**Product:** a folding, battery-powered quadcopter that sprays crops from a 12 litre tank.

**Who and why**
- Growers and small contractors with wet, steep or scattered fields where a tractor does damage or cannot go.
- One person drives it to the field, opens it, fills it and flies.

**Performance**
- Lift 12 kg of liquid.
- Thrust of at least 1.6 times the full weight.
- At least 12 minutes' hover with a full tank, leaving 20% charge.
- Up to 20 l/ha at 5 m/s over a 7 m swath, through standard 110° flat-fan tips.

**Size and mass**
- In use: within 2.0 × 2.0 m over the turning propellers.
- Packed: within 850 × 850 × 750 mm, standing, batteries out.
- Empty: 16 kg at most.

**Must take**
- Two of the customer's 22.2 V, 27 Ah packs per flight, each 210 × 92 × 72 mm and 3 kg, on 250 A plugs measuring 40 × 19 mm.

**Use and environment**
- Opens and packs without tools.
- Lands with a full tank at twice its weight on level ground.
- Air up to 35 °C. Spray chemicals, dust, and a hose-down every evening.
- A damaged motor unit is changed without soldering.

**Volume and cost**
- 120 a year.
- Parts and assembly below €5,500 without batteries and remote control. All tooling together below €30,000.

**Maker**
- A small aircraft and equipment builder with general machining, sheet, plastics, printing, painting and wiring work in house. It buys from foundries, moulders, laminators, extruders, rubber and circuit-board makers, platers and component dealers.

The designer's answer:

**What a full tank asks of each rotor**

I budget 15.6 kg for the empty aircraft. With 12 kg of liquid and 6 kg of packs it takes off at 33.6 kg, so each rotor hovers at 33.6 × 9.81 / 4 = 82.4 N. The thrust target needs 132 N.

Propeller size decides the flight time. I estimate that a 780 mm propeller needs 3.15 N m at 2920 rpm to hover. Four take 4 × 3.15 × 306 = 3.9 kW at the shafts, or about 102 A from 44.4 V at 85% efficiency. With 3 A for the rest, 80% of 27 Ah lasts 12.3 minutes. A 610 mm propeller would pack smaller, but ideal hover power rises as the inverse of diameter, by 28%, which leaves about 10 minutes. I take the 780 mm one.

A direct-drive outrunner of 100 rpm/V gives 0.095 N m/A, so its 5.5 N m peak takes 58 A, inside an 80 A controller. The motor is rated for 147 N of thrust, 1.78 times the hover load. Heat is my first worry. A motor with a 20 mm stator, rated for a steady 3 N m, would fall 5% short of the full-tank hover, even though it is lighter. I take one with a 25 mm stator: at the same heating, torque grows with the stator's length, to 3 × 25 / 20 = 3.75 N m, 19% above the hover. That adds 133 g a motor, 0.5 kg in all. Two 6901 bearings carry the shaft.

The packs go in series. In parallel, each arm's leads would carry about 116 A at peak instead of 58 A, beyond the 60 A plugs I want there.

**Tank, packs and frame in one stack**

The tank hangs between the legs with its load near the rotors' middle. The packs could ride on top, but then a thin canopy must carry 6 kg or be pierced by posts. I sink a bay into the tank's top instead, open to the front so that it drains. The packs stand 92 mm high under straps and leave over 25 mm below the belly.

The tank is rotomoulded HDPE with a 3 mm wall. Blow moulding suits thousands a year, and its tool would eat the tooling budget. Threaded inserts sit in blind pockets, so only the filler and outlet necks pierce the wall. Pump bracket, radar, meter and strap anchors have slots that take up the moulding's shrinkage.

The same budget settles the shells: vacuum-formed ABS, 2 mm thick, rather than two large injection tools. I spend on one injection tool for the leg-to-skid tee, because eight identical halves per aircraft make 960 a year.

The frame is two laser-cut 3 mm aluminium plates, 52 mm apart, with milled clamps between them. Carbon tubes of the arms' section would save about 0.4 kg. The mass limit still lies 0.4 kg above my budget, so I keep to 6061-T6 for tubes and plates and spare the money.

Each arm is a 40 × 1.5 mm tube. At full thrust the moment at the outer clamp is 147 N × 0.54 m = 79 N m, which is 47 MPa on 1683 mm³. A 30 mm tube would stand it at 87 MPa, but its end would rise 8 mm instead of 3.3 mm.

The legs are 20 × 1.5 mm tubes, splayed 20°. A landing at twice the weight puts 165 N on each, 136 mm outboard of the socket's mouth: 22 N m, or 60 MPa.

**A fold that bends like a tube**

Arms that fold down would swing the rear spray rods and their nozzles, which hang more than 300 mm below the arm, into the ground: their ends would pass over 470 mm below the hinge, which is only 465 mm up. So all four arms fold level, the same way round, through 130°. Two motors then lie beside the body, one ahead of it and one behind, each 295 mm from a middle line. With the blades laid back along the arms, their edges reach 374 mm on two sides and the hubs 348 mm on the other two.

The open joint sees 147 × 0.365 = 54 N m. An over-centre latch 50 mm from its hinge would pull 1.1 kN and gape once its preload is lost. I use a screwed collar that splints the joint. Its 47 mm bore spans 46.92 mm lands on both sleeves, and its lip draws them together on a 30° cone. Even if all the moment passed its thinnest ring, 54 over 50 mm, the stress would be 13 MPa. Six turns of M50 × 2 free it, and it slides back 52 mm in all.

The hinge is a 12 mm tongue between ears on a 5 mm spring pin, whose drag holds the folded arm. The tongue has 0.04 mm of play a side. With 0.02 mm of error on each flank, the lands stay within 0.08 mm of line, which uses up the collar's 0.08 mm of clearance. Nothing is left for errors in its bore and the lands, so a wider bore or a closer tongue has to be worked out before release. Dowels and rivets clock each arm from frame to motor, so thrust stays upright.

The blades are bought in balanced pairs. At 3900 rpm an 80 g blade pulls about 0.08 × 0.17 × 408² = 2.3 kN, or 15 MPa across its eye. Anodised hub posts carry the blades, and a plate ties the posts' tops.

**Liquid and leads past the hinges**

At 20 l/ha the aircraft needs 4.2 l/min. A bought 5 l/min diaphragm pump at 3.5 bar does 29 W of work, so at 3000 rpm it needs 0.09 N m before losses, against 0.15 N m rated. Liquid runs from strainer to flow meter, pump and tee, then under the rear arms to two drop rods with twin nozzles. Four 110-01 tips would pass only 1.7 l/min at 3.5 bar, about 8 l/ha, so I fit 110-03 tips, which pass 4.2 l/min at 2.4 bar. The 8 mm hoses pass each rear fold close to its pin.

Two power leads and a signal lead run inside each arm through the fold's 19 mm bore. A loose coil in the root tube gives the slack. The motor plug, 15.6 × 8.2 mm, passes the pod's 20 × 12 mm opening and the fold, so a motor unit changes without soldering. The distribution board has a fuse for every outlet, and the signal plugs for different jobs have different numbers of ways. The sum of two packs in series would hide a weak one, so a thin lead from their joint on the board lets the power module read each pack by itself.

Rubber rings seal the arms, sponge seals the seam and legs, and split grommets grip the leads.

**Building and mending it**

The tank is fitted out first, then the legs and skids. The bottom plate arrives with its saddles and lower shell, and the board goes on it. Each arm is built aside, laid on its dowel and capped. The top plate follows, and its hatch leaves the motor plugs within reach. Hoses, canopy and propellers come last. Four screws release the canopy for service.

**Against the brief**

The model that follows doesn't yet have the collar switches called for below, and that holds up its release.

- 12 litres: met by my estimate of 13.9 litres to the brim; to be confirmed on the first moulding.
- Thrust: 1.78 times full weight by the motor's rating; to be tested with this propeller.
- Hover: 12.3 minutes calculated, only 3% over the limit; to be tested. Air at 35 °C is thinner and takes more power, so the time there isn't shown and has to be calculated too.
- 20 l/ha: met by calculation. It takes 4.2 l/min, which the 110-03 tips pass at 2.4 bar, and the pump gives 5 l/min at 3.5 bar. For small doses, 110-01 tips fit the same caps. Swath, and suction through the outlet's 5 mm bore, are to be tested.
- In use: met, 985 + 780 = 1765 mm square.
- Packed: met, about 750 × 700 × 640 mm.
- Empty mass: to be weighed. I estimate 15.6 kg with aluminium tubes and plates: 15.1 kg of parts, and 0.5 kg of leads and hoses. That is 0.4 kg inside the limit.
- Motor heat: the full-tank hover takes 3.15 N m of the 3.75 N m steady rating. A motor that overheats could drop the aircraft, so its maker must confirm the rating, and it is to be tested at 35 °C.
- Customer's packs and plugs: met. Side by side the packs take 144 × 210 mm of the bay's 204 × 272 mm floor, between anchors 216 mm apart, and the leads end in 250 A plugs of 40 × 19 mm.
- No tools to open or pack: collars, arms, blades, straps and plugs are all made to work by hand, but this hangs on the collar's fit, still to be settled.
- Landing: the leg holds, at 60 MPa against a yield of about 240 MPa. The stress in the socket, and in the 3 mm bottom plate that it bends, has yet to be calculated; tees, skids and the tank's clamps and inserts are to be tested.
- 35 °C, chemicals, dust and hose-down: to be tested.
- Motor unit without soldering: met.
- Cost: not costed. Parts and assembly must be priced against €5,500, and all tooling against €30,000, before release. Aluminium tubes, formed shells and the rotomoulded tank serve it.

One weak spot can't stay. Nothing senses a collar left loose, so an arm could fold at take-off: each fold needs a switch that keeps the motors from arming until its collar is screwed home, at the cost of a lead in each root tube and one more socket on the flight controller. That need is missed. Where the switch sits, how it is sealed and how its lead enters the tube have to be worked out.

Another is only eased. Either pack failing stops all four motors and drops the aircraft. To land before a weak one gives out, the controller must be set to come down when either pack falls to 21 V under load, 3.5 V a cell, which isn't in the model yet; the hover test has to show that this is early enough. For a sudden failure, the distance to keep from people has to be worked out.

Two others stay open. Pulling a battery plug is the only isolation, and the buyer must be asked whether that is enough. The thin root tubes depend on their clamp screws being held to 1.2 N m, so the building and service instructions must call for a torque driver, and how much overtightening a tube survives is to be tested.

design.py (build123d, millimetres) builds the pieces and their assembly, and ends with product, the parts list, where each made piece names the folder of its shop programs. Its other words: bodies: what moves as one, the first standing still; joins: how the copies of a body hold; joints: a tree, each at 0 in the pose drawn; stops: copies that meet at the end of a range; cables: drawn only; order: each copy with the way it comes from, and how far; show: about six seconds of the product at work; carries: the load of its use; yearly: how many are made in a year; spec: the ratings, loads, sizes and flows of such a product; drives: what moves each axis; tools: tool points with their payload; balances: it walks, flies, swims or balances; tolerances: datums, sizes and fits that matter, by piece. Part 1 of 4:

FILE: design.py
"""The nose points to -y."""
import math

from build123d import *


UP = (Align.CENTER, Align.CENTER, Align.MIN)
DOWN = (Align.CENTER, Align.CENTER, Align.MAX)
CUT = Mode.SUBTRACT
SIDES = (-1, 1)

# ---- Fasteners
PITCH = {3: 0.5, 4: 0.7, 5: 0.8, 8: 1.25}
CLEAR = {3: 3.4, 4: 4.5, 5: 5.5, 8: 8.5}
CAP_HEAD = {3: (5.5, 2.5), 4: (7, 3), 5: (8.5, 4)}  # ISO 4762: head, key
BUTTON_HEAD = {3: (5.7, 1.65, 2), 4: (7.6, 2.2, 2.5), 5: (9.5, 2.75, 3)}  # ISO 7380: head, height, key
LOCK_NUT = {3: (5.5, 2.4, 4), 4: (7, 3.2, 5)}  # ISO 10511: flats, hexagon, height
# The tank's wall stays whole: its inserts are heat-set in blind pockets, as this rotomould holds none
INSERT = {4: (5.6, 8.2), 5: (6.4, 9.5)}  # diameter under the knurl, length
INSERT_ROOM = 1.8  # under each insert
# The tank's shrinkage moves its inserts by up to 1.7 across the pump's bracket. A pair of slots takes up 2, and their flanks still bear on the inserts' ends.
TANK_SLOT = (6, CLEAR[4])  # length, width
LEAD_IN, EDGE_BREAK = 0.5, 0.3
DOWEL_D, DOWEL_L, DOWEL_PRESS, DOWEL_SLIP = 4, 8, 3.97, 4.05  # ISO 2338, and its reamed holes

# ---- Blind rivets of the fold's sleeves
BLIND_RIVET_D, BLIND_RIVET_HEAD, BLIND_RIVET_BULB, BLIND_RIVET_MANDREL = 3.2, 6.7, 4.6, 2
BLIND_RIVETS = {"dome": (4.25, 0.45, 1.3, 0), "flush": (3.15, 0.15, 0.25, 1)}  # grip, rim and crown of the head, depth of its 120 degree cone
RIVET_HOLE, RIVET_SINK_D, RIVET_UNDER = 3.3, 8, 0.35

# ---- Layout
ARM_Z = 465  # axis of the arms over the floor
ARM_HEADINGS = (225, 315, 45, 135)
HUB_HEADINGS = (99, 267, 0, 0)
MOTOR_R = 1393 / 2
FOLD_R = 332

# ---- Shells
BODY_SIDE, BODY_ARM, BODY_NOSE, BODY_TAIL = 143, 168, 178, 168  # from the centre to the flank, arm face, nose and tail
BODY_CORNER = 10
SHELL_WALL = 2
SEAM, SEAL_FREE, SEAL_T = 0.6, 1, 0.85
SEAM_SEAL = [(0.3, 1.9), (SHELL_WALL + 0.2, 8)]  # inset and free height of the sponge between the shells' rims, and of its lip behind them
SEAM_SEAL_BACK = 4
DECK_Z, FLOOR_Z, BELLY_Z = 521, 431, 412
CANOPY_LEVELS = [(ARM_Z + SEAM, 0, 0), (499, 1.8, 0), (504, 4.5, 0), (519, 20, 20), (DECK_Z, 26, 26)]  # height, inset, more inset at the nose
SHELL_LEVELS = [(ARM_Z - SEAM, 0, 0), (433, 1.6, 0), (FLOOR_Z, 3.4, 0)]
BELLY_LEVELS = [(FLOOR_Z + 1, 160, 224), (418, 152, 216), (BELLY_Z, 132, 196)]  # height, width, length
BELLY_CORNER = 32
CREST = [  # y, x of the side ridges, then the heights of foot, side ridge, scoop and middle ridge
    (-146, 42, 496, 503, 501, 505), (-112, 49, 512, 524, 520, 526), (-60, 54, 517, 535, 529, 539), (0, 57, 517, 539, 533, 545),
    (55, 56, 517, 538, 532, 545), (105, 48, 514, 530, 525, 535), (148, 38, 496, 504, 502, 507)]
CREST_FOOT, CREST_BLEND = 27, 3.5
ARM_PORT = 48
RING_D, RING_BORE, RING_FLANGE, RING_NOSE, RING_SPIGOT = 60, 39, 3, 9, 5
CANOPY_SCREWS = [(sx * 102, sy * 36) for sx in SIDES for sy in SIDES]
SHELL_SCREWS = [(sx * x, y) for sx in SIDES for x, y in ((124, 0), (60, -128), (60, 128))]
LEG_WINDOW = (33, 42, 7)
LEG_BOOT, LEG_BOOT_HOLE, LEG_BOOT_T = (39, 47, 4), (28.4, 37.6, 6), 4  # sponge, squeezed between shell and plate
BATTERY_PORTS = [(sx * 34, 72) for sx in SIDES]
SIDE_PORT, NOSE_PORTS = (-112, -24), [(0, -159), (22, -159)]
BATTERY_LEAD_D, BATTERY_PAD_PITCH, PHASE_LEAD_D = 8, 20, 4.5  # 6 AWG and 12 AWG silicone wire
SIDE_LEADS = {"pump supply": (3.5, 0, 4), "pump": (-4, 0, 1.8), "radar": (-1, -3.6, 3), "meter": (-1, 3.6, 3)}  # place in the port, diameter
GROMMETS = {  # the port, which passes the leads' plugs, and the holes that grip the leads
    "battery": ((24, 48), [(0, s * BATTERY_PAD_PITCH / 2, BATTERY_LEAD_D) for s in SIDES]), "side": ((16, 16), list(SIDE_LEADS.values())),
    "nose": ((16, 16), [(0, 0, 3)]), "phase": ((6.5, 6.5), [(0, 0, PHASE_LEAD_D)])}
GROMMET_LIP = 1.4
AERIALS = [(sx * 83, 92) for sx in SIDES]
AERIAL_LEAN, AERIAL_LENGTH, AERIAL_D, AERIAL_STUD, AERIAL_HOLE = 14, 106, 7, 6.35, 6.5  # SMA bulkhead

# ---- Nose
CAMERA_Z, CAMERA_W, CAMERA_H, CAMERA_FACE = 455, 105, 42, 202
LAMP_X, LAMP_D, LAMP_DEPTH, LENS_D, CAMERA_BOX = 35, 20, 14, 12, 19
CAMERA_WALL = 2.5
CAMERA_SCREW_ANGLE, CAMERA_SCREW_Z = 7, 446  # with the canopy off, an offset driver reaches them
CAMERA_LEAD, CAMERA_WEEP, CAMERA_HOLE = (44, -179), (0, -184), 4

PLATE_T = 3
PLATE_INSET = (10, 8, 28, 18)  # from flank, arm face, nose and tail
CLAMP_W, CLAMP_H, CLAMP_T, CLAMP_GAP, CLAMP_HOLE = 60, 26, 14, 0.3, 25  # tightened to 1.2 N m, which leaves the tube at two thirds of its yield under full thrust
CLAMP_RADII, CLAMP_WELL, ROOF_HOLE, ROOF_THREAD = (104, 152), (7.5, 5), 15.5, 8.2
BOTTOM_Z, TOP_Z = ARM_Z - CLAMP_H - PLATE_T, ARM_Z + CLAMP_H  # undersides of the plates
HATCH_R, PLATE_WINDOW, KEY_HOLE = 84, (44, 24, 122), 5
BOARD_SIDE, BOARD_CORNER, BOARD_TAB, BOARD_T, BOARD_LIFT = 65, 42, (44, 94), 2, 5
BOARD_Z = BOTTOM_Z + PLATE_T + BOARD_LIFT
BOARD_SCREWS = [*((sx * 58, sy * 31) for sx in SIDES for sy in SIDES), (0, 65), (0, -57)]
BATTERY_PADS = [(x, y + s * BATTERY_PAD_PITCH / 2) for x, y in BATTERY_PORTS for s in SIDES]  # the rear two are joined, which puts the packs in series
BATTERY_PAD_HOLE, MOTOR_SOCKET_R, XT60_PITCH, XT60_HOLE, XT30_PITCH, XT30_HOLE = 5.5, 56, 7.2, 4.5, 5, 2.7
SMALL_SOCKETS = [(sx * 57, -8) for sx in SIDES]
XT30, XT60, QS12 = (10.2, 5.2, 10, 7), (15.6, 8.2, 15, 8), (40, 19, 30, 34)  # width, thickness, socket height, grip height
CONTROLLER, POWER_MODULE, RECEIVER = (54, 74, 16), (54, 36, 14), (46, 34, 13)
POWER_MODULE_Y, RECEIVER_Y, PAD_T = -112, 116, 2
SIGNAL_PLUG, SIGNAL_PITCH, MMCX = (4, 8, 2), 1.25, (2.4, 4, 4, 6)  # thickness, socket height, grip height; pin and grip of the aerials' plugs
SIGNAL_WAYS = {  # each job has its own number of ways, so a plug fits no wrong socket; a motor's lead reaches only the socket at its arm
    "Video supply plug": 2, "Motor signal plug": 3, "Meter plug": 4, "Pump plug": 5, "Logic supply plug": 6, "Radar plug": 7, "Link plug": 8, "Camera plug": 9, "Antenna plug": 10}

# ---- Arms
TUBE_D, TUBE_WALL, BOND = 40, 1.5, 0.3
ROOT_START = 96
PIVOT_Y, PIN_D, PIN_L, FOLD = 16.5, 5, 24, 130
KNUCKLE_R, KNUCKLE_BLEND, KNUCKLE_ROOM, TONGUE = 5.5, 3.2, 8.5, 12
# The tight pin holds the tongue against either ear, so their flanks keep the two lands in line for the collar. They are masked and greased like the lands.
TONGUE_PLAY, FLANK_BAND = 0.04, 0.02  # on each side; each flank's place from its sleeve's land, plus or minus
EAR_SLOT = (28, TONGUE + 2 * TONGUE_PLAY)
LAND_D, THREAD_D, THREAD_PITCH = 46.92, 50, 2
WAY_D, WAY_MOUTH, WAY_FLARE = 19, 21.6, 4  # the leads' way flares toward the split
THREAD_X, NUT_X, NUT_RELIEF = (-25, -12), (-24, -12), (50.4, 4)  # threads of sleeve and collar
GROOVE_X, GROOVE_D, CORD_D, SHOULDER_AT, SEAT_ANGLE = -28, 47, 2, 18, 30  # O-ring; the cone on which the collar's lip seats
INNER_END, INNER_TAIL_D, INNER_SEAT, INNER_RIVET = -54, 45.5, -16, -45
FLANGE_D, FLANGE_X = 54, (-36, -30)
OUTER_END, OUTER_TAIL_D, OUTER_SEAT, OUTER_RIVET = 78, 44, 14, 66
COLLAR_D, COLLAR_X, COLLAR_NOSE_D, COLLAR_TAPER = 57, (-29, 26), 49, 12
MOUTH_D, COLLAR_BORE, LIP_BORE = 50.5, 47, 44.4
FLUTES, FLUTE_D, FLUTE_R, WAIST_X, WAIST_D = 18, 8, 31.2, (-18, -14), 54  # two rings of ribs, with a waist between them
COLLAR_TRAVEL = OUTER_END - COLLAR_X[1]
STOP_D, STOP_L, STOP_CHAMFER, STOP_LUG = 47, 8, 1, (12, 10)
TIE_RADII, TIE_W, TIE_T, SMALL_TIE_W = (240, 470), 3.6, 1.2, 2.5
BRAID_D, BRAID_X = 10.5, (-46, 40)  # the leads' sleeve through the fold
COIL = [  # the leads' slack in the root tube: distance from the centre, radius, angle from the top
    (102, 8.5, 0), (122, 11, 45), (140, 12.5, 135), (156, 12.5, 225), (172, 12.5, 315), (188, 12.5, 405), (204, 12.5, 495), (220, 12.5, 585), (238, 11, 680), (260, 5, 770), (286, 0, 840)]

# ---- Pods and motors, from the arm's axis under the shaft
POD_D, POD_TOP, POD_BOTTOM, POD_DECK = 90, 5, -18.5, 4
POD_ROOM_D, POD_BOSS_R, POD_THREAD, COVER_PCD, COVER_T = 82, 4.5, 8, 80, 4
NECK_X, NECK_W, NECK_R, NECK_BLEND, SHOULDER_X = (-106.5, -48.5), 62, 22.5, 7, -49
EAR_T, CAP_EAR_T, CAP_BLEND, NECK_GAP = 8, 5, 0.5, 0.5
NECK_SCREWS = [(x, sy * 26.5) for x in (-96, -64) for sy in SIDES]  # tightened to 1.2 N m
LEAD_WAY, LEAD_WAY_Z, POD_DOWEL = (20, 12), -8.5, -80  # the XT60 plug passes this way
TUBE_END_ROOM = 1  # the dowel alone places the pod: the tube ends short of its shoulder, and the plug closes the gap
PLUG_D, PLUG_T, PLUG_HOLE, PLUG_SLIT = 38, 6, 8, 0.4  # tight in the tube and on the leads
PHASES, BULLET = [(33, y) for y in (-10, 0, 10)], (4, 7, 5.5, 5)  # pin and grip of the phase leads' plugs
BULLET_LEAF, BULLET_SLIT = 0.6, 0.4
DRAINS, DRAIN_D = [(0, s * 33) for s in SIDES], 4
MOTOR_PCD, ROD_PCD = 40, 30
ESC, ESC_CORNER, ESC_X, ESC_THREAD = (58, 44, 12), 8, 8, 6
ESC_SCREWS = [(ESC_X + sx * 24, sy * 17) for sx in SIDES for sy in SIDES]
LIGHT, LIGHT_X, LIGHT_SCREWS, LIGHT_LEAD = (24, 42, 11), -45, [(-43, sy * 15) for sy in SIDES], (-36, 0, 5)
BELL_D, BELL_TOP, BELL_BORE, BELL_RIM = 89, 48, 86, 6
STATOR_D, STATOR_Z, STATOR_H, SLOTS, MAGNETS, AIR_GAP = 81, 14, 25, 36, 42, 0.4
BASE_D, BASE_T, BEARING_TUBE = 56, 7, 30
BEARING, BEARING_Z = (12, 24, 6), (7, 34)  # 6901

# ---- Propellers, from the top of the bell
PROP_R, PROP_PITCH, BLADE_PIVOT = 390, 267, 38  # the 30 x 10.5 inch class, 1765 over the aircraft's tips
HUB_D, HUB_PILOT, HUB_PCD, HUB_BEAM, HUB_BEAM_Z, HUB_BLEND, HUB_PLATE_T = 36, 14, 26, 32, (3, 11), 6, 3
# A blade of 80 g pulls 2.3 kN at full thrust: 15 MPa across its bushed eye, 40 at the bush, where moist carbon-filled nylon breaks at 150.
ROOT_D, ROOT_T, WASHER_T, WASHER_D = 32, 9, 0.5, 26
BUSH_D, BUSH_BORE, POST_D, POST_FILLET, POST_THREAD = 15, 12, 11.9, 1, 8.5
WAVE = (19, 12.2, 0.2, 0.8)  # wave washer: outside, bore, sheet, working height of its free 1.2
HUB_H = HUB_BEAM_Z[1] + ROOT_T + 2 * WASHER_T + WAVE[3]
BLADE = [  # radius, leading and trailing edge from the spar, thickness, share of the full pitch
    (BLADE_PIVOT, 13.5, 13.5, 7.6, 0), (58, 14, 16, 7.4, 0), (80, 16, 25, 6.2, 0.4), (105, 19, 41, 5, 0.85), (135, 20, 50, 4.4, 1), (170, 20, 49, 4.3, 1),
    (215, 18, 45, 4, 1), (265, 16, 39, 3.5, 1), (315, 14, 32, 3, 1), (355, 11, 26, 2.4, 1), (378, 7, 22, 2, 1), (PROP_R, -3, 19, 1.5, 1)]
FOIL = [(0, 0), (0.05, 0.48), (0.16, 0.86), (0.35, 1), (0.6, 0.8), (0.82, 0.42), (1, 0)]  # share of chord, share of thickness
CAMBER, EDGE_LAND = 0.05, 0.8
LEADING_RISE, CONING = 6, 0.2  # the blade stands nearly where lift and centrifugal pull would set it, which unloads its shank

# ---- Landing gear
LEG_D, LEG_WALL, SPLAY, LEG_Y, LEG_LENGTH = 20, 1.5, 20, 62, 414
SKID_X, SKID_LENGTH, FOAM_D, FOAM_WALL, FOAM_LENGTH = 270, 530, 42, 11.5, 168
SKID_Z = FOAM_D / 2
FOOT, FOOT_T, SOCKET_D, SOCKET_FLATS, SOCKET_END, SOCKET_BOLT, SOCKET_HOLE = (27, 38, 6), 16, 26.6, 23.5, 44, 31, 4.2
FOOT_SCREWS, FOOT_THREAD, SOCKET_BORE = [(x, sy * 12) for x in (-6, 9) for sy in SIDES], 8.5, LEG_D + 0.2
TEE_R, TEE_RUN, TEE_STEM, TEE_GAP, TEE_EAR, TEE_EAR_T, TEE_EAR_D, TEE_BOSS = 13.5, 26, 50, 0.3, (17.5, 42), 4, 10, (10, 14)
DRAFT = 1
TANK_CLAMP_Z, TANK_CLAMP_D, TANK_CLAMP_SPAN, TANK_CLAMP_EAR, SLIT = 274, 28, (-28, 14), (11, 12, 22), 1.6
TAB_W, TAB_T = 24, 11
BUNDLE_D, LEG_TIE_Z = 10, 365  # the leads behind the near left leg
BUNDLE_OFF = (LEG_D + BUNDLE_D) / 2

# ---- Tank. A facet is a point on it, and the heading and rise of its normal; each has its twin across the middle.
TANK_WALL, TANK_EDGE, TANK_RIM, TANK_PARTING = 3, 10, 5, 270
TANK_TOP, TANK_FLOOR, TANK_FRONT, TANK_SIDE, SUMP_Z, TOWER_Z, BAY_Z, LEDGE_Z = 308, 147, -143, 162, 132, 322, 290, 260
OUTLET_Y, FILLER_Y = -69, 228
TANK_HULL = [(0, 0, TANK_TOP, 0, 90), (TANK_SIDE, 0, 274, 0, SPLAY), (TANK_SIDE, 0, 0, 0, 0), (TANK_SIDE, 0, 246, 0, -35), (0, -156, 0, -90, 0), (0, -156, 296, -90, 68),
             (0, -156, 264, -90, -40), (118, -156, 0, -50, 0), (TANK_SIDE, 110, 0, 45, 0), (0, 205, 0, 90, 0), (0, 205, 262, 90, -40), (0, 0, 194, 0, -90)]
TANK_BELLY = [(0, 0, 284, 0, 90), (134, 0, 203, 0, -10), (0, TANK_FRONT, 0, -90, 0), (116, TANK_FRONT, 0, -30, 0), (116, TANK_FRONT, 203, -50, -35),
              (0, 0, TANK_FLOOR, 0, -90), (0, 154, 180, 90, -38), (134, 128, 0, 45, 0), (0, 190, 0, 90, 0)]
TANK_SUMP = [(0, 0, 175, 0, 90), (0, 0, SUMP_Z, 0, -90), (29, 0, SUMP_Z, 0, -69), (0, OUTLET_Y - 29, SUMP_Z, -90, -56), (0, OUTLET_Y + 29, SUMP_Z, 90, -60),
             (96, 0, 0, 0, 0), (52, -134, 0, -45, 0), (0, -134, 0, -90, 0), (0, 12, 0, 90, 0)]
TANK_TOWER = [(0, 0, TOWER_Z, 0, 90), (78, 0, TANK_TOP, 0, 22), (80, 0, 0, 0, 0), (80, 0, 255, 0, -15), (0, 140, TOWER_Z, -90, 28), (0, 305, 0, 90, 0), (80, 258, 0, 45, 0),
              (0, 305, 262, 90, -52), (0, 0, 184, 0, -90)]
NOTCH_X, CLAMP_NUT_X = 135, 147
TANK_HOLLOWS = [  # middles, floor height, floor size and corner, depth (negative: open downward), flare of the sides, blend
    ([(0, -42)], BAY_Z, (204, 316, 16), 30, 22, 6),  # battery bay, open to the front, where it drains
    ([(0, 108)], BAY_Z + 6, (34, 36, 8), 16, 14, 3),  # notch in its rear wall
    ([(x, -24) for x in (-44, 0, 44)], BAY_Z - 5, (12, 128, 5), 9, 35, 3),  # beads in its floor
    ([(s * 80, -166) for s in SIDES], 272, (10, 40, 4), 40, 14, 2.5),  # notches in the front edge
    ([(sx * (NOTCH_X + 30), sy * LEG_Y) for sx in SIDES for sy in SIDES], LEDGE_Z, (60, 36, 8), -70, 0, 4)]  # ledges for the clamps
FILLER_D, FILLER_PITCH, FILLER_TOP, FILLER_MOUTH = 110, 4, 350, 94
FILLER_SPIGOT, OUTLET_SPIGOT = 100, 30  # both necks are turned and spin-welded in, as a rotomoulded wall is too thin for a thread
OUTLET_D, OUTLET_PITCH, OUTLET_END, OUTLET_MOUTH = 36, 2, 122, 24  # its weld is stopped where the tightened cap's port faces the flow meter
GASKET_T, GASKET_SQUEEZE = 2, 0.3  # the outlet's, 50 Shore A
SPONGE_T, SPONGE_SQUEEZE = 3, 1  # the filler's is closed-cell EPDM sponge, which a hand can squeeze over so wide a ring
FILLER_CAP_D, FILLER_CAP_H, FILLER_CAP_ROOF, FILLER_FLUTES, FILLER_FLUTE = 123, 31, 5, 10, (16, 67, 6)
FILLER_RELIEF, OUTLET_RELIEF, OUTLET_CHAMFER = (111, 8), (36.6, 4), 1.5  # diameter and width behind each thread
OUTLET_CAP_D, OUTLET_CAP_H, OUTLET_CAP_SEAT, OUTLET_CAP_WELL, PORT_DEPTH = 46, 25, 10.5, (12, 22), 16.5  # depths from the cap's rim
OUTLET_FLUTES, OUTLET_FLUTE = 6, (10, 25.5, 7)  # finger flutes: diameter, radius of their centres, end over the rim
PORT_FLAT, PORT_THREAD, BREATHER_THREAD = 22, 16, 11
STRAINER_D, STRAINER_H, STRAINER_RIM = 20, 30, (28.6, 1.6)
BRACKET, BRACKET_Z, BRACKET_HOLE_X, BRACKET_FIXING, BRACKET_HOLES = (100, 92, 5), 203, 42, 38, (-27, -17, 0, 17, 27)
PUMP_MOTOR_D, PUMP_TOP, PUMP_BOTTOM, PUMP_STAND, PUMP_PORT = 52, 54, -53, 30, (38, -28)  # from the bracket's middle
PUMP_FEET = [(sx * 31, z) for sx in SIDES for z in (-11, 17)]
RADAR, RADAR_AT, RADAR_SCREWS = (96, 56, 24), (-70, 88), [(sx * 34, 0) for sx in SIDES]
RADAR_WELL, RADAR_FOOT_T = (10, 8.5), 4  # round the screws' heads, and under them
METER_D, METER_H, METER_AT, METER_PORT, METER_SCREWS = 34, 20, (0, 42), (27, -13), [(23, 0), (0, 23)]
STRAP_X, STRAP_Y, STRAP_W, STRAP_T, STRAP_TAIL = 36, (-126, 100), 25, 1.2, 90  # one strap round each pack of 210 x 92 x 72
ANCHOR, ANCHOR_HOLES, ANCHOR_GAP = (52, 10, 1.5), 42, (27, 3)

# ---- Spray rods and satellite mast
ROD_D, ROD_WALL, ROD_END_Z, ROD_SLOT = 18, 1.5, 250, (10, 36, 110)  # slot: width, length, height over the lower end
ROD_FLANGE_D, ROD_FLANGE_T, ROD_SOCKET_D, ROD_SOCKET_L, ROD_SOCKET_DEPTH = 39, 4.5, 23, 62, 50
ROD_TOP_Z = ARM_Z + POD_BOTTOM - COVER_T
ROD_LENGTH = ROD_TOP_Z - ROD_SOCKET_L + ROD_SOCKET_DEPTH - ROD_END_Z
VALVE_Z, FORK_Z, FORK_ANGLE, FORK_L = -22, -67, 45, 34
UNION_AT, UNION_TILT, UNION_L, HOSE_TEE_AT, HOSE_TEE_TURN = (622, -48), 28, 40, (130, 118, 414), 35
MAST_R, MAST_D, MAST_Z, MAST_CLAMP, MAST_POST = 205, 5, (25, 113), (47, 16), (11, 40)  # heights over the arm's axis
SEAT_D, SEAT_H, SEAT_DEPTH, PUCK_D, PUCK_H = 40, 14, 10, 62, 13


# ======== Shared shapes
def half_section(points):
    """A section to revolve about z, from (radius, height) corners."""
    with BuildSketch(Plane.XZ) as section:
        with BuildLine():
            Polyline(points, close=True)
        make_face()
    return section.sketch


def arm_section(points):
    """A section to revolve about x, from (x, diameter) corners."""
    with BuildSketch() as section:
        with BuildLine():
            Polyline([(x, d / 2) for x, d in points], close=True)
        make_face()
    return section.sketch


def on_circle(diameter, count=4, start=45):
    return [(diameter / 2 * math.cos(a), diameter / 2 * math.sin(a)) for a in (math.radians(start + 360 * k / count) for k in range(count))]


def corners_near(sketch, spots, within):
    return [v for v in sketch.vertices() if any(math.dist((v.X, v.Y), s) < within for s in spots)]


def drill_depth(d, depth):
    return depth + 2.5 * PITCH[d]


def tapped_hole(d, depth):
    Cylinder(d / 2, depth, align=DOWN, mode=CUT)
    Cylinder((d - PITCH[d]) / 2, drill_depth(d, depth), align=DOWN, mode=CUT)


def body_plan(z, side, arm, nose, tail, corner):
    """The body's outline: two flanks, four arm faces, and arcs for nose and tail."""
    near = arm * math.sqrt(2) - side
    with BuildSketch(Plane.XY.offset(z)) as plan:
        with BuildLine():
            Polyline((near, -side), (side, -near), (side, near), (near, side))
            ThreePointArc((near, side), (0, tail), (-near, side))
            Polyline((-near, side), (-side, near), (-side, -near), (-near, -side))
            ThreePointArc((-near, -side), (0, -nose), (near, -side))
        make_face()
        fillet(plan.vertices(), corner)
    return plan.sketch


def port_outline(kind, grow=0):
    width, length = GROMMETS[kind][0]
    with BuildSketch() as outline:
        if length > width:
            SlotOverall(length + 2 * grow, width + 2 * grow, rotation=90)
        else:
            Circle(width / 2 + grow)
    return outline.sketch


def shell_form(levels, wall=0):
    """The solid inside a shell's outer face, or with wall inside its inner face, which runs past the rim."""
    way = math.copysign(1, levels[-1][0] - levels[0][0])
    slopes = [math.atan2(b[1] - a[1], abs(b[0] - a[0])) for a, b in zip(levels, levels[1:])] + [math.pi / 2]
    plans = []
    for k, (z, inset, more) in enumerate(levels):
        before, after = slopes[max(k - 1, 0)], slopes[k]
        reach = wall / math.cos((after - before) / 2)
        z -= way * (reach * math.sin((before + after) / 2) + (wall if k == 0 else 0))
        inset += reach * math.cos((before + after) / 2) - (wall * math.tan(after) if k == 0 else 0)
        plans.append(body_plan(z, BODY_SIDE - inset, BODY_ARM - inset, BODY_NOSE - inset - more, BODY_TAIL - inset, BODY_CORNER - wall))
    return Solid.make_loft([plan.face().outer_wire() for plan in plans], ruled=True)


def crest_form(wall=0):
    """The crown's three ridges with the scoops between them. The steeper a face, the further its inside lies under it."""
    wires = []
    for k, (y, ridge_x, foot, ridge, scoop, middle) in enumerate(CREST):
        before, after = CREST[max(k - 1, 0)], CREST[min(k + 1, len(CREST) - 1)]
        along, flank = (after[5] - before[5]) / (after[0] - before[0]), (ridge - foot) / CREST_FOOT
        under = lambda slope: wall * math.hypot(1, along, slope)
        edges = []
        for s in SIDES:
            toe, peak = (s * (ridge_x + CREST_FOOT), y, foot - under(flank / 2)), (s * (ridge_x - 0.4 * flank * wall), y, ridge - under(0.8 * flank))
            edges += [Edge.make_three_point_arc((0, y, middle - under(0.6 * flank)), (s * ridge_x * 0.55, y, scoop - under(0)), peak),
                      Edge.make_three_point_arc(peak, (s * (ridge_x + CREST_FOOT / 2), y, foot + 0.38 * (ridge - foot) - under(flank)), toe),
                      Edge.make_line(toe, (toe[0], y, TOP_Z - 5))]
        section = Face(Wire([*edges, Edge.make_line((-ridge_x - CREST_FOOT, y, TOP_Z - 5), (ridge_x + CREST_FOOT, y, TOP_Z - 5))]))
        wires.append(section.fillet_2d(CREST_BLEND - wall, [v for v in section.vertices() if abs(v.X) < ridge_x + 1]).outer_wire())
    return Solid.make_loft(wires)


def belly_form(wall=0):
    wires = []
    for k, (z, width, length) in enumerate(BELLY_LEVELS):
        rise, inset = ((2, 0.75), (0.65, 0.85), (1, 0.3))[k]
        with BuildSketch(Plane.XY.offset(z + rise * wall)) as level:
            RectangleRounded(width - 2 * inset * wall, length - 2 * inset * wall, BELLY_CORNER - (BELLY_LEVELS[0][1] - width) / 2 - inset * wall)
        wires.append(level.sketch.face().outer_wire())
    return Solid.make_loft(wires, ruled=True)


def canopy_form(wall=0):
    return shell_form(CANOPY_LEVELS, wall).fuse(crest_form(wall))


def lower_form(wall=0):
    return shell_form(SHELL_LEVELS, wall).fuse(belly_form(wall))


def faceted(facets, edge, grow=0):
    """A convex body between its facets, with every edge rounded."""
    body = Solid.make_box(900, 900, 900, Plane((-450, -450, -200)))
    for x, y, z, heading, rise in facets:
        for s in SIDES if x else (1,):
            h, r = math.radians(heading), math.radians(rise)
            normal = Vector(s * math.cos(h) * math.cos(r), math.sin(h) * math.cos(r), math.sin(r))
            body = body.split(Plane(Vector(s * x, y, z) - normal * edge, z_dir=normal), Keep.BOTTOM).solid()
    return body.offset_3d(None, edge + grow, kind=Kind.ARC)


def tank_hollow(size, depth, flare, blend, wall):
    """Its floor lies on z = 0, and it opens upward."""
    (width, length, corner), grow = size, wall * math.tan(math.radians(45 - flare / 2))
    with BuildPart() as hollow:
        with BuildSketch(Plane.XY.offset(-wall)):
            RectangleRounded(width + 2 * grow, length + 2 * grow, corner + grow)
        extrude(amount=depth + wall, taper=-flare)
        fillet(hollow.faces().sort_by(Axis.Z)[0].edges(), blend + wall)
    return hollow.part


def tank_form(wall=0):
    """The solid inside the tank's outer face, or with wall inside its inner face."""
    with BuildPart() as form:
        for facets in (TANK_HULL, TANK_BELLY, TANK_SUMP, TANK_TOWER):
            add(faceted(facets, TANK_EDGE, -wall))
        for middles, floor, size, depth, flare, blend in TANK_HOLLOWS:
            hollow = tank_hollow(size, abs(depth), flare, blend, wall)
            add([Pos(x, y, floor) * Rot(180 * (depth < 0), 0, 0) * hollow for x, y in middles], mode=CUT)
            fillet(form.edges(Select.NEW), TANK_RIM - wall)
        for d, places in INSERTS.items():  # the wall closes over each insert's pocket
            diameter, length = INSERT[d]
            with BuildPart(mode=Mode.PRIVATE) as boss:
                Cylinder(diameter / 2 + wall, length + INSERT_ROOM + wall, align=DOWN)
                if wall:
                    fillet(boss.edges().sort_by(Axis.Z)[0], wall)
            add([place * boss.part for place in places], mode=CUT)
    return form.part


def mean_line(station):
    """The middle of a blade's section from leading to trailing edge, as (ahead of the spar, height)."""
    radius, lead, trail, _, share = station
    chord, nose = lead + trail, LEADING_RISE + (radius - BLADE_PIVOT) * math.tan(math.radians(CONING))
    return [(lead - u * chord, share * (nose + u * chord * (4 * CAMBER * (1 - u) - PROP_PITCH / (2 * math.pi * radius)))) for u, _ in FOIL]


def blade_section(station):
    radius, _, _, thick, _ = station
    upper, lower = ([Vector(radius - BLADE_PIVOT, y, z + s * (EDGE_LAND + f * (thick - EDGE_LAND)) / 2) for (y, z), (_, f) in zip(mean_line(station), FOIL)] for s in (1, -1))
    along = [math.sqrt(u + 0.02) for u, _ in FOIL]
    return Wire([Edge.make_spline(upper, parameters=along), Edge.make_line(upper[-1], lower[-1]), Edge.make_spline(lower, parameters=along), Edge.make_line(lower[0], upper[0])])


# ======== Places
def leg_x(z):
    return SKID_X - (z - SKID_Z) * math.tan(math.radians(SPLAY))


def facing(at, way, x_dir=None):
    return Plane(at, x_dir=x_dir, z_dir=way).location


def spread(frames, spots, z=0, flip=False):
    """Each spot in each frame; flipped, z points down."""
    return [frame * Pos(x, y, z) * Rot(180 * flip, 0, 0) for frame in frames for x, y in spots]


WORLD = [Pos()]
ALONG_X, ALONG_Y = Rot(0, 90, 0), Rot(-90, 0, 0)
ARMS = [Pos(0, 0, ARM_Z) * Rot(0, 0, heading) for heading in ARM_HEADINGS]
FOLDS = [arm * Pos(FOLD_R, 0, 0) for arm in ARMS]
PODS = [arm * Pos(MOTOR_R, 0, 0) for arm in ARMS]
HUBS = [pod * Pos(0, 0, BELL_TOP) * Rot(0, 0, hub - arm) for pod, hub, arm in zip(PODS, HUB_HEADINGS, ARM_HEADINGS)]
PIVOTS = [hub * Rot(0, 0, turn) * Pos(BLADE_PIVOT, 0, HUB_BEAM_Z[1]) for hub in HUBS for turn in (0, 180)]
CLAMPS = [arm * Pos(r, 0, 0) for arm in ARMS for r in CLAMP_RADII]
CLAMP_HOLES, ROOF_HOLES = ([(0, s * y) for s in SIDES] for y in (CLAMP_HOLE, ROOF_HOLE))
GEAR = [Rot(0, 0, turn) * Pos(0, s * LEG_Y, 0) for turn in (0, 180) for s in SIDES]
LEAN = Rot(0, -SPLAY, 0)
FEET = [g * Pos(leg_x(BOTTOM_Z), 0, BOTTOM_Z) for g in GEAR]
TEES = [g * Pos(SKID_X, 0, SKID_Z) * LEAN * facing((0, 0, 0), (1, 0, 0), (0, 1, 0)) for g in GEAR]
TANK_CLAMPS = [g * Pos(leg_x(TANK_CLAMP_Z), 0, TANK_CLAMP_Z) for g in GEAR]
NOZZLES = [pod * Pos(0, 0, ROD_END_Z - ARM_Z) for pod in PODS[2:]]
FORKS = [Pos(0, 0, FORK_Z) * Rot(s * (180 - FORK_ANGLE), 0, 0) for s in SIDES]
TANK_FACE = facing((0, TANK_FRONT, BRACKET_Z), (0, -1, 0), (1, 0, 0))
PUMP_AT = Pos(0, TANK_FRONT - BRACKET[2] - PUMP_STAND, BRACKET_Z)
BRACKET_SCREWS = [(sx * BRACKET_HOLE_X, sz * BRACKET_FIXING) for sx in SIDES for sz in SIDES]
UNDER_NUTS = [(cx + x, cy + y) for (cx, cy), spots in ((RADAR_AT, RADAR_SCREWS), (METER_AT, METER_SCREWS)) for x, y in spots]
ANCHORS = [Pos(s * STRAP_X, y, BAY_Z) for s in SIDES for y in STRAP_Y]
ANCHOR_SCREWS = [(s * ANCHOR_HOLES / 2, 0) for s in SIDES]
INSERTS = {4: spread([TANK_FACE], BRACKET_SCREWS) + spread(WORLD, UNDER_NUTS, TANK_FLOOR, True) + spread(ANCHORS, ANCHOR_SCREWS),
           5: spread(GEAR, [(CLAMP_NUT_X, 0)], LEDGE_Z, True)}


def on_nose(angle, z):
    """A place on the lower shell's nose, z pointing out of it."""
    near, rise = BODY_ARM * math.sqrt(2) - BODY_SIDE, BODY_NOSE - BODY_SIDE
    radius = (near ** 2 + rise ** 2) / (2 * rise)
    lean = math.atan2(SHELL_LEVELS[1][1], SHELL_LEVELS[0][0] - SHELL_LEVELS[1][0])
    return Pos(0, radius - BODY_NOSE, z) * Rot(0, 0, angle) * Pos(0, (SHELL_LEVELS[0][0] - z) * math.tan(lean) - radius, 0) * Rot(90 + math.degrees(lean), 0, 0)


NOSE_SCREWS = [on_nose(s * CAMERA_SCREW_ANGLE, CAMERA_SCREW_Z) for s in SIDES]
NOSE_FACE = facing((0, -CAMERA_FACE, CAMERA_Z), (0, -1, 0), (1, 0, 0))
ARM_PORTS = [arm * Pos(BODY_ARM, 0, 0) * ALONG_X for arm in ARMS]
LEG_WINDOWS = [(sx * (leg_x(BOTTOM_Z) + 1), sy * LEG_Y) for sx in SIDES for sy in SIDES]
SHELL_PORTS = {"battery": BATTERY_PORTS, "side": [SIDE_PORT], "nose": NOSE_PORTS}


MODULES = {  # size, place, and for each socket its plug, its mouth and the way that it faces
    "Flight controller": (CONTROLLER, Pos(0, 0, BOARD_Z + BOARD_T + PAD_T), {
        **{f"motor {k + 1}": ("Motor signal plug", (*at, CONTROLLER[2]), (0, 0, 1)) for k, at in enumerate(on_circle(56, 4, ARM_HEADINGS[0]))},
        **{name: (f"{name.capitalize()} plug", (-18, y, CONTROLLER[2]), (0, 0, 1)) for name, y in (("pump", -6), ("meter", 1), ("radar", 8))},
        "antenna": ("Antenna plug", (3, -CONTROLLER[1] / 2, 9), (0, -1, 0)), "5 V in": ("Logic supply plug", (-12, -CONTROLLER[1] / 2, 11), (0, -1, 0)),
        "link in": ("Link plug", (8, CONTROLLER[1] / 2, 8), (0, 1, 0))}),
    "Power module": (POWER_MODULE, Pos(0, POWER_MODULE_Y, BOTTOM_Z + PLATE_T), {
        "5 V out": ("Logic supply plug", (-12, POWER_MODULE[1] / 2, 9.5), (0, 1, 0)), "12 V out": ("Video supply plug", (-10, 6, POWER_MODULE[2]), (0, 0, 1))}),
    "Receiver": (RECEIVER, Pos(0, RECEIVER_Y, BOTTOM_Z + PLATE_T), {
        "camera": ("Camera plug", (12, -6, RECEIVER[2]), (0, 0, 1)), "12 V in": ("Video supply plug", (-10, -6, RECEIVER[2]), (0, 0, 1)),
        "link out": ("Link plug", (8, -RECEIVER[1] / 2, 10), (0, -1, 0)), **{f"aerial {s}": ("Coaxial plug", (12.5 * s, 8, RECEIVER[2]), (0, 0, 1)) for s in SIDES}})}
PORTS = {  # module, plug and place
    name: (unit, plug, place * facing(at, way, (1, 0, 0))) for unit, (_, place, sockets) in MODULES.items() for name, (plug, at, way) in sockets.items()}
PLUGS = [*SIGNAL_WAYS, "Coaxial plug"]


def plan_of(places):
    return [(p.position.X, p.position.Y) for p in places]


# ======== Body
def make_canopy():
    with BuildPart() as canopy:
        add(canopy_form())
        add(canopy_form(SHELL_WALL), mode=CUT)
        with Locations(*ARM_PORTS):
            Cylinder(ARM_PORT / 2, 14, mode=CUT)
        with Locations(*spread(WORLD, CANOPY_SCREWS, DECK_Z)):
            Cylinder(CLEAR[3] / 2, 8, mode=CUT)
        with Locations(*spread(WORLD, AERIALS, DECK_Z)):
            Cylinder(AERIAL_HOLE / 2, 8, mode=CUT)
    return canopy.part


def make_lower_shell():
    with BuildPart() as shell:
        add(lower_form())
        add(lower_form(SHELL_WALL), mode=CUT)
        with Locations(*ARM_PORTS):
            Cylinder(ARM_PORT / 2, 14, mode=CUT)
        with BuildSketch(Plane.XY.offset(BELLY_Z - 1)):
            with Locations(*LEG_WINDOWS):
                RectangleRounded(*LEG_WINDOW)
            with Locations(*SHELL_SCREWS):
                Circle(CLEAR[3] / 2)
            for kind, spots in SHELL_PORTS.items():
                with Locations(*spots):
                    add(port_outline(kind))
        extrude(amount=BOTTOM_Z - BELLY_Z + 1, mode=CUT)
        with Locations(*NOSE_SCREWS):
            Cylinder(CLEAR[3] / 2, 8, mode=CUT)
    return shell.part


def make_seam_seal(heading):
    """A length of T profile from one root ring to the next."""
    plan = lambda inset: body_plan(ARM_Z, BODY_SIDE - inset, BODY_ARM - inset, BODY_NOSE - inset, BODY_TAIL - inset, BODY_CORNER - inset)
    with BuildPart() as seal:
        for inset, height in SEAM_SEAL:
            extrude(plan(inset), amount=height / 2, both=True)
        extrude(plan(SEAM_SEAL_BACK), amount=ARM_PORT, both=True, mode=CUT)
        with Locations(*ARM_PORTS):
            Cylinder(ARM_PORT / 2 + 0.1, 14, mode=CUT)
        with Locations(Pos(0, 0, ARM_Z) * Rot(0, 0, heading - 45)):
            Box(BODY_NOSE, BODY_NOSE, ARM_PORT, align=(Align.MIN, Align.MIN, Align.CENTER), mode=Mode.INTERSECT)
    return seal.part


def make_leg_boot():
    with BuildPart() as boot:
        with BuildSketch():
            RectangleRounded(*LEG_BOOT)
            with Locations((LEAD_IN, 0)):
                RectangleRounded(*LEG_BOOT_HOLE, mode=CUT)
        extrude(amount=LEG_BOOT_T)
    return boot.part


def plate_outline():
    return body_plan(0, *(size - inset for size, inset in zip((BODY_SIDE, BODY_ARM, BODY_NOSE, BODY_TAIL), PLATE_INSET)), 8)


def make_bottom_plate():
    with BuildPart() as plate:
        with BuildSketch():
            add(plate_outline())
            with Locations(*plan_of(spread(CLAMPS, CLAMP_HOLES) + spread(FEET, FOOT_SCREWS))):
                Circle(CLEAR[4] / 2, mode=CUT)
            with Locations(*BOARD_SCREWS, *SHELL_SCREWS):
                Circle(3 / 2, mode=CUT)  # tapped M3
            for kind in ("battery", "side"):
                with Locations(*SHELL_PORTS[kind]):
                    add(port_outline(kind), mode=CUT)
        extrude(amount=PLATE_T)
    return plate.part


def make_top_plate():
    width, length, y = PLATE_WINDOW
    with BuildPart() as plate:
        with BuildSketch() as hatch:
            RegularPolygon(HATCH_R, 8, major_radius=False, rotation=22.5)
            fillet(hatch.vertices(), 12)
            with Locations((0, -y), (0, y)):
                RectangleRounded(width, length, 8)
            with Locations(*plan_of(spread(CLAMPS, ROOF_HOLES))):
                Circle(CLEAR[4] / 2)
            with Locations(*plan_of(spread(CLAMPS, CLAMP_HOLES))):  # a key reaches the clamps' screws
                Circle(KEY_HOLE / 2)
            with Locations(*CANOPY_SCREWS):
                Circle(CLEAR[3] / 2)
        extrude(plate_outline(), amount=PLATE_T)
        extrude(hatch.sketch, amount=PLATE_T, mode=CUT)
    return plate.part


def root_clamp_outline():
    with BuildSketch() as outline:
        with Locations((0, (CLAMP_H + CLAMP_GAP) / 2)):
            Rectangle(CLAMP_W, CLAMP_H - CLAMP_GAP)
        Circle(TUBE_D / 2, mode=CUT)
        chamfer([v for v in outline.vertices() if abs(v.X) > CLAMP_HOLE], LEAD_IN)
    return outline.sketch


def root_clamp(hole):
    """Half a tube clamp, lying flat: the tube's axis is z, the plate bears on its +y face."""
    with BuildPart() as half:
        extrude(root_clamp_outline(), amount=CLAMP_T / 2, both=True)
        with Locations(*(Pos(s * CLAMP_HOLE, 0, 0) * ALONG_Y for s in SIDES)):
            Cylinder(hole / 2, CLAMP_H, align=UP, mode=CUT)
    return half.part


def make_root_saddle():
    with BuildPart() as saddle:
        add(root_clamp(4))  # tapped M4 through
        with Locations(ALONG_Y):  # in each inner saddle a dowel sets the arm's roll and reach
            Cylinder(DOWEL_PRESS / 2, CLAMP_H, align=UP, mode=CUT)
    return saddle.part


def make_root_cap():
    with BuildPart() as cap:
        add(root_clamp(CLEAR[4]))
        with Locations(*(Pos(s * CLAMP_HOLE, CLAMP_H, 0) * ALONG_Y for s in SIDES)):
            Cylinder(CLAMP_WELL[0] / 2, CLAMP_WELL[1], align=DOWN, mode=CUT)
        with Locations(*(Pos(s * ROOF_HOLE, CLAMP_H, 0) * ALONG_Y for s in SIDES)):
            tapped_hole(4, ROOF_THREAD)
    return cap.part


def make_root_ring():
    bore, spigot = RING_BORE / 2, ARM_PORT / 2 + 0.2
    with BuildPart() as ring:
        revolve(half_section([(bore, -RING_SPIGOT), (spigot - 0.5, -RING_SPIGOT), (spigot, 0), (RING_D / 2, 0), (RING_D / 2 - 0.5, RING_FLANGE),
                              (RING_D / 2 - 3, RING_FLANGE + 0.5), (bore + 2, RING_NOSE), (bore, RING_NOSE)]), Axis.Z)
    return ring.part


def make_camera_housing():
    with BuildPart() as housing:
        with BuildSketch(Plane(NOSE_FACE)):
            SlotOverall(CAMERA_W, CAMERA_H)
        extrude(amount=BODY_NOSE - CAMERA_FACE - 20)
        fillet(housing.faces().sort_by(Axis.Y)[0].edges(), 5)
        with BuildSketch(Plane(NOSE_FACE).offset(-CAMERA_WALL)):
            SlotOverall(CAMERA_W - 2 * CAMERA_WALL - 2, CAMERA_H - 2 * CAMERA_WALL - 2)
        extrude(amount=-50, mode=CUT)
        with Locations(*spread([NOSE_FACE], [(s * LAMP_X, 0) for s in SIDES], -1)):
            Cylinder(LAMP_D / 2 + 2, LAMP_DEPTH + 1, align=DOWN)
        with Locations(*NOSE_SCREWS):
            Cylinder(3.8, CAMERA_FACE - BODY_NOSE + 1, align=UP)
        with Locations(*NOSE_SCREWS):
            Cylinder(1.2, 11, align=UP, mode=CUT)
        with Locations(*spread([NOSE_FACE], [(s * LAMP_X, 0) for s in SIDES])):
            CounterBoreHole(3, LAMP_D / 2 + BOND, LAMP_DEPTH, 20)
        with Locations(NOSE_FACE):
            Cylinder(LENS_D / 2 + 0.2, 8, mode=CUT)
            Box(2 * CAMERA_W, 2 * CAMERA_H, 10, align=UP, mode=CUT)
        with Locations((*CAMERA_LEAD, CAMERA_Z), (*CAMERA_WEEP, CAMERA_Z)):  # the lead's way out, and a drain
            Cylinder(CAMERA_HOLE / 2, CAMERA_H, align=DOWN, mode=CUT)
        add(shell_form([(z, inset - 0.1, 0) for z, inset, _ in [(ARM_Z + 20, -1, 0), *SHELL_LEVELS[1:]]]), mode=CUT)
    return housing.part


def make_distribution_board():
    tab_x, tab_y = BOARD_TAB
    side = [(BOARD_CORNER, -BOARD_SIDE), (BOARD_SIDE, -BOARD_CORNER), (BOARD_SIDE, BOARD_CORNER), (tab_x, BOARD_SIDE + BOARD_CORNER - tab_x), (tab_x, tab_y)]
    with BuildPart() as board:
        with BuildSketch() as outline:
            Polygon(*side, *((-x, y) for x, y in side[::-1]), align=None)
            fillet(outline.vertices(), 3)
            with Locations(*BOARD_SCREWS):
                Circle(1.6, mode=CUT)
            with Locations(*BATTERY_PADS):
                Circle(BATTERY_PAD_HOLE / 2, mode=CUT)
            with Locations(*plan_of(spread(ARMS, [(MOTOR_SOCKET_R, s * XT60_PITCH / 2) for s in SIDES]))):
                Circle(XT60_HOLE / 2, mode=CUT)
            with Locations(*((x, y + s * XT30_PITCH / 2) for x, y in SMALL_SOCKETS for s in SIDES)):
                Circle(XT30_HOLE / 2, mode=CUT)
        extrude(amount=BOARD_T)
    return board.part


def make_damping_pad():
    with BuildPart() as pad:
        with BuildSketch():
            RectangleRounded(CONTROLLER[0] - 4, CONTROLLER[1] - 4, 4)
        extrude(amount=PAD_T)
    return pad.part


# ======== Arms
def tube(diameter, wall, length):
    with BuildPart() as stock:
        with BuildSketch():
            Circle(diameter / 2)
            Circle(diameter / 2 - wall, mode=CUT)
        extrude(amount=length)
    return stock.part


ROOT_LENGTH = FOLD_R + INNER_SEAT - ROOT_START
OUTER_LENGTH = MOTOR_R + NECK_X[1] - TUBE_END_ROOM - FOLD_R - OUTER_SEAT
ROOT_HOLES = (FOLD_R + INNER_RIVET - ROOT_START, CLAMP_RADII[0] - ROOT_START)  # rivets and dowel, from the tube's inner end
OUTER_HOLES = (OUTER_RIVET - OUTER_SEAT, MOTOR_R + POD_DOWEL - FOLD_R - OUTER_SEAT)


def arm_tube(length, rivets, dowel):
    """Its three holes lie in one plane, and clock the sleeve to the frame or the pod to the sleeve"""
    with BuildPart() as arm:
        add(tube(TUBE_D, TUBE_WALL, length))
        with Locations(Pos(0, 0, rivets) * ALONG_X):
            Cylinder(RIVET_HOLE / 2, TUBE_D + 2, mode=CUT)
        with Locations(Pos(0, 0, dowel) * ALONG_X):
            Cylinder(DOWEL_SLIP / 2, TUBE_D, align=UP, mode=CUT)
    return arm.part


def make_root_tube():
    return arm_tube(ROOT_LENGTH, *ROOT_HOLES)


def make_outer_tube():
    return arm_tube(OUTER_LENGTH, *OUTER_HOLES)


def knuckle_plan(way, knuckle=True):
    """A sleeve seen along its pin: the face that bears when open, the bevel that bears when folded, and the knuckle between. way: the side on which the sleeve lies."""
    back, wide = 100, 40
    with BuildSketch() as plan:
        bevel = way * (wide - PIVOT_Y) * math.tan(math.radians(FOLD / 2))
        with BuildLine():
            Polyline((0, -wide), (0, PIVOT_Y), (bevel, wide), (way * back, wide), (way * back, -wide), close=True)
        make_face()
        if knuckle:
            with Locations((0, PIVOT_Y)):
                Circle(KNUCKLE_R)
            fillet([v for v in corners_near(plan, [(0, PIVOT_Y)], KNUCKLE_R + 0.1) if abs(v.Y - PIVOT_Y) > 1], KNUCKLE_BLEND)
    return plan.sketch


# The collar is a union nut that splints the fold: its bore fits the lands of both sleeves, and its lip seats on the outer sleeve's cone and draws the faces together.
SEAT_BORE = TUBE_D + BOND


def on_cone(diameter):
    return SHOULDER_AT + (COLLAR_BORE - diameter) / 2 / math.tan(math.radians(SEAT_ANGLE)), diameter


INNER_OUTSIDE = [(INNER_END, INNER_TAIL_D - 1), (INNER_END + LEAD_IN, INNER_TAIL_D), (FLANGE_X[0] - 2, INNER_TAIL_D), (FLANGE_X[0], FLANGE_D - 2), (FLANGE_X[0] + 1, FLANGE_D),
                 (FLANGE_X[1], FLANGE_D), (FLANGE_X[1], THREAD_D), (THREAD_X[1] - (THREAD_D - LAND_D) / 2, THREAD_D), (THREAD_X[1], LAND_D), (KNUCKLE_R, LAND_D)]
INNER_FLARE, OUTER_FLARE = ([(-s * KNUCKLE_R, WAY_MOUTH), (0, WAY_MOUTH), (s * WAY_FLARE, WAY_D)] for s in SIDES)

INNER_INSIDE = [(INNER_SEAT + 1, WAY_D), (INNER_SEAT, WAY_D + 2), (INNER_SEAT, SEAT_BORE), (INNER_END + LEAD_IN, SEAT_BORE), (INNER_END, SEAT_BORE + 1)]
GROOVE = [(GROOVE_X, GROOVE_D), (THREAD_X[0], GROOVE_D), (THREAD_X[0], FLANGE_D), (GROOVE_X, FLANGE_D)]
OUTER_OUTSIDE = [(-KNUCKLE_R, LAND_D), on_cone(LAND_D), on_cone(OUTER_TAIL_D), (OUTER_END - 0.3, OUTER_TAIL_D), (OUTER_END, OUTER_TAIL_D - 0.6)]
OUTER_INSIDE = [(OUTER_END, SEAT_BORE + 0.6), (OUTER_END - 0.3, SEAT_BORE), (OUTER_SEAT, SEAT_BORE), (OUTER_SEAT, WAY_D + 2), (OUTER_SEAT - 1, WAY_D)]
RELIEF_END = NUT_X[1] + NUT_RELIEF[1]
COLLAR_OUTSIDE = [(COLLAR_X[0], COLLAR_D - 2), (COLLAR_X[0] + 1, COLLAR_D), (COLLAR_X[1] - COLLAR_TAPER, COLLAR_D), (COLLAR_X[1], COLLAR_NOSE_D)]
WAIST = [(WAIST_X[0], WAIST_D), (WAIST_X[1], WAIST_D), (WAIST_X[1], COLLAR_D), (WAIST_X[0], COLLAR_D)]
COLLAR_LIP = [(COLLAR_X[1], LIP_BORE), on_cone(LIP_BORE), on_cone(COLLAR_BORE), (RELIEF_END + LEAD_IN, COLLAR_BORE), (RELIEF_END, COLLAR_BORE + 2 * LEAD_IN)]
COLLAR_THREAD = [(RELIEF_END, NUT_RELIEF[0]), (NUT_X[1], NUT_RELIEF[0]), (NUT_X[1], THREAD_D), (NUT_X[0], THREAD_D)]
COLLAR_MOUTH = [(NUT_X[0], MOUTH_D), (COLLAR_X[0] + 1, MOUTH_D), (COLLAR_X[0], MOUTH_D + 1)]
STOP_BOLT = Pos(0, STOP_D / 2 + 3, STOP_L / 2) * ALONG_X


def make_inner_sleeve():
    with BuildPart() as sleeve:
        revolve(arm_section(INNER_OUTSIDE + INNER_FLARE + INNER_INSIDE), Axis.X)
        revolve(arm_section(GROOVE), Axis.X, mode=CUT)  # the thread runs out into the O-ring's groove
        extrude(knuckle_plan(-1), amount=FLANGE_D, both=True, mode=Mode.INTERSECT)
        with Locations(*(Rot(turn, 0, 0) * Pos(0, s * PIVOT_Y, TONGUE / 2) for turn, s in ((0, 1), (180, -1)))):
            Cylinder(KNUCKLE_ROOM, LAND_D, align=UP, mode=CUT)  # room for the ears
        with Locations((0, PIVOT_Y)):
            Cylinder(PIN_D / 2, LAND_D, mode=CUT)  # the spring pin is tight here too: its drag, about 3 N m, keeps a folded arm folded
        with Locations((INNER_RIVET, 0)):
            Cylinder(RIVET_HOLE / 2, FLANGE_D, mode=CUT)
    return sleeve.part


def make_outer_sleeve():
    with BuildPart() as sleeve:
        revolve(arm_section(OUTER_OUTSIDE + OUTER_INSIDE + OUTER_FLARE[::-1]), Axis.X)
        extrude(knuckle_plan(1), amount=LAND_D, both=True, mode=Mode.INTERSECT)
        with BuildSketch(Plane.YZ.offset(KNUCKLE_ROOM)):  # slot for the tongue
            with Locations((PIVOT_Y, 0)):
                SlotCenterToCenter(*EAR_SLOT)
        extrude(amount=-20, mode=CUT)
        with Locations((0, PIVOT_Y)):
            Cylinder(PIN_D / 2, LAND_D, mode=CUT)  # the spring pin grips both ears
        with Locations(*(Rot(turn, 0, 0) * Pos(OUTER_RIVET, 0, OUTER_TAIL_D / 2) for turn in (0, 180))):  # the collar slides over these rivets
            CounterSinkHole(RIVET_HOLE / 2, RIVET_SINK_D / 2, 6, 120)
    return sleeve.part


def make_lock_collar():
    with BuildPart() as collar:
        revolve(arm_section(COLLAR_OUTSIDE + COLLAR_LIP + COLLAR_THREAD + COLLAR_MOUTH), Axis.X)
        revolve(arm_section(WAIST), Axis.X, mode=CUT)
        with BuildSketch(Plane.YZ.offset(COLLAR_X[0])):
            with PolarLocations(FLUTE_R, FLUTES):
                Circle(FLUTE_D / 2)
        extrude(amount=COLLAR_X[1] - COLLAR_X[0], mode=CUT)
    return collar.part


def make_stop_ring():
    """A pinch clamp, which comes off for a change of collar."""
    reach, height = STOP_LUG
    with BuildPart() as ring:
        Cylinder(STOP_D / 2, STOP_L, align=UP)
        chamfer(ring.edges().sort_by(Axis.Z)[-1], STOP_CHAMFER)
        with BuildSketch(Plane(STOP_BOLT)):
            with Locations((0, 4 - reach / 2)):
                RectangleRounded(STOP_L, reach, 2)
        extrude(amount=height / 2, both=True)
        Cylinder(TUBE_D / 2, STOP_L, align=UP, mode=CUT)
        with Locations(STOP_BOLT):
            Box(2 * STOP_L, 2 * reach, SLIT, mode=CUT)
            Cylinder(CLEAR[3] / 2, height, mode=CUT)
    return ring.part


def make_tube_plug():
    """Slit, so that it goes round the finished leads; it closes as it is pressed in"""
    with BuildPart() as plug:
        with BuildSketch():
            Circle(PLUG_D / 2)
            with Locations((-LEAD_WAY_Z, 0)):
                Circle(PLUG_HOLE / 2, mode=CUT)
                Rectangle(TUBE_D, PLUG_SLIT, align=(Align.MIN, Align.CENTER), mode=CUT)
        extrude(amount=PLUG_T)
    return plug.part


def pod_plan(neck_end):
    with BuildSketch() as plan:
        Circle(POD_D / 2)
        with Locations((neck_end / 2, 0)):
            Rectangle(-neck_end, NECK_W)
        root = -math.sqrt(POD_D ** 2 - NECK_W ** 2) / 2
        fillet(corners_near(plan, [(root, s * NECK_W / 2) for s in SIDES], 1), NECK_BLEND)
        fillet(corners_near(plan, [(neck_end, s * NECK_W / 2) for s in SIDES], 1), 3)
    return plan.sketch


def pod_room():
    with BuildSketch() as room:
        Circle(POD_ROOM_D / 2)
        with Locations(*on_circle(COVER_PCD)):
            Circle(POD_BOSS_R, mode=CUT)
        fillet([v for v in corners_near(room, on_circle(COVER_PCD), POD_BOSS_R + 0.1) if math.hypot(v.X, v.Y) > POD_ROOM_D / 2 - 0.01], 4.5)
    return room.sketch


def clamp_section(ear, blend):
    """Half of the clamp on the arm's end, opening toward -y."""
    with BuildSketch() as section:
        Circle(NECK_R)
        with Locations((0, NECK_GAP + ear / 2)):
            Rectangle(NECK_W, ear)
        with Locations((0, NECK_GAP - NECK_R)):
            Rectangle(2 * NECK_W, 2 * NECK_R, mode=CUT)
        Circle(TUBE_D / 2, mode=CUT)
        root = math.sqrt(NECK_R ** 2 - (NECK_GAP + ear) ** 2)
        fillet(corners_near(section, [(s * root, NECK_GAP + ear) for s in SIDES], 0.1), blend)
    return section.sketch


def make_pod():
    neck = Plane((NECK_X[0], 0, 0), x_dir=(0, -1, 0), z_dir=(1, 0, 0))
    with BuildPart() as pod:
        extrude(Pos(0, 0, POD_BOTTOM) * pod_plan(NECK_X[0]), amount=POD_TOP - POD_BOTTOM)
        with Locations((NECK_X[1], 0, 0)):
            Box(POD_D, POD_D, POD_D, align=(Align.MAX, Align.CENTER, Align.CENTER), mode=CUT)
        trough = extrude(neck * clamp_section(EAR_T, NECK_BLEND), amount=NECK_X[1] - NECK_X[0], dir=(1, 0, 0), mode=Mode.PRIVATE)
        add(trough.intersect(Solid.extrude((Pos(0, 0, -POD_D / 2) * pod_plan(NECK_X[0])).face(), (0, 0, POD_D))))
        with Locations((SHOULDER_X, 0, POD_BOTTOM)):
            Box(POD_D, POD_D, POD_D, align=(Align.MIN, Align.CENTER, Align.MAX), mode=CUT)
        extrude(Pos(0, 0, POD_BOTTOM) * pod_room(), amount=POD_TOP - POD_DECK - POD_BOTTOM, mode=CUT)
        with BuildSketch(Plane.YZ.offset(NECK_X[1])):
            with Locations((0, LEAD_WAY_Z)):
                SlotOverall(*LEAD_WAY)
        extrude(amount=12, mode=CUT)
        with Locations((POD_DOWEL, 0)):
            Cylinder(DOWEL_PRESS / 2, POD_D, align=DOWN, mode=CUT)
        with Locations(*on_circle(MOTOR_PCD)):
            Cylinder(CLEAR[4] / 2, 20, mode=CUT)
        with Locations(*PHASES):
            Cylinder(GROMMETS["phase"][0][0] / 2, 20, mode=CUT)
        with Locations(*NECK_SCREWS):
            Cylinder(4 / 2, POD_D, mode=CUT)  # tapped M4
        with Locations(*spread(WORLD, on_circle(COVER_PCD) + LIGHT_SCREWS, POD_BOTTOM, True)):
            tapped_hole(3, POD_THREAD)
    return pod.part


def make_pod_cap():
    """Lying along z as it comes off the saw; the screws enter from +y."""
    with BuildPart() as cap:
        extrude(clamp_section(CAP_EAR_T, CAP_BLEND), amount=NECK_X[1] - NECK_X[0], dir=(0, 0, 1))
        with Locations(*(Pos(y, 0, x - NECK_X[0]) * ALONG_Y for x, y in NECK_SCREWS)):
            Cylinder(CLEAR[4] / 2, 20, mode=CUT)
    return cap.part


def make_pod_cover():
    with BuildPart() as cover:
        with BuildSketch():
            add(pod_plan(NECK_X[1]))
            with Locations(*on_circle(COVER_PCD), *LIGHT_SCREWS, *ESC_SCREWS):
                Circle(CLEAR[3] / 2, mode=CUT)
            with Locations(*on_circle(ROD_PCD)):
                Circle(3 / 2, mode=CUT)  # tapped M3 for a spray rod
            with Locations(*DRAINS):
                Circle(DRAIN_D / 2, mode=CUT)
            with Locations(LIGHT_LEAD[:2]):
                Circle(LIGHT_LEAD[2] / 2, mode=CUT)
        extrude(amount=COVER_T)
    return cover.part
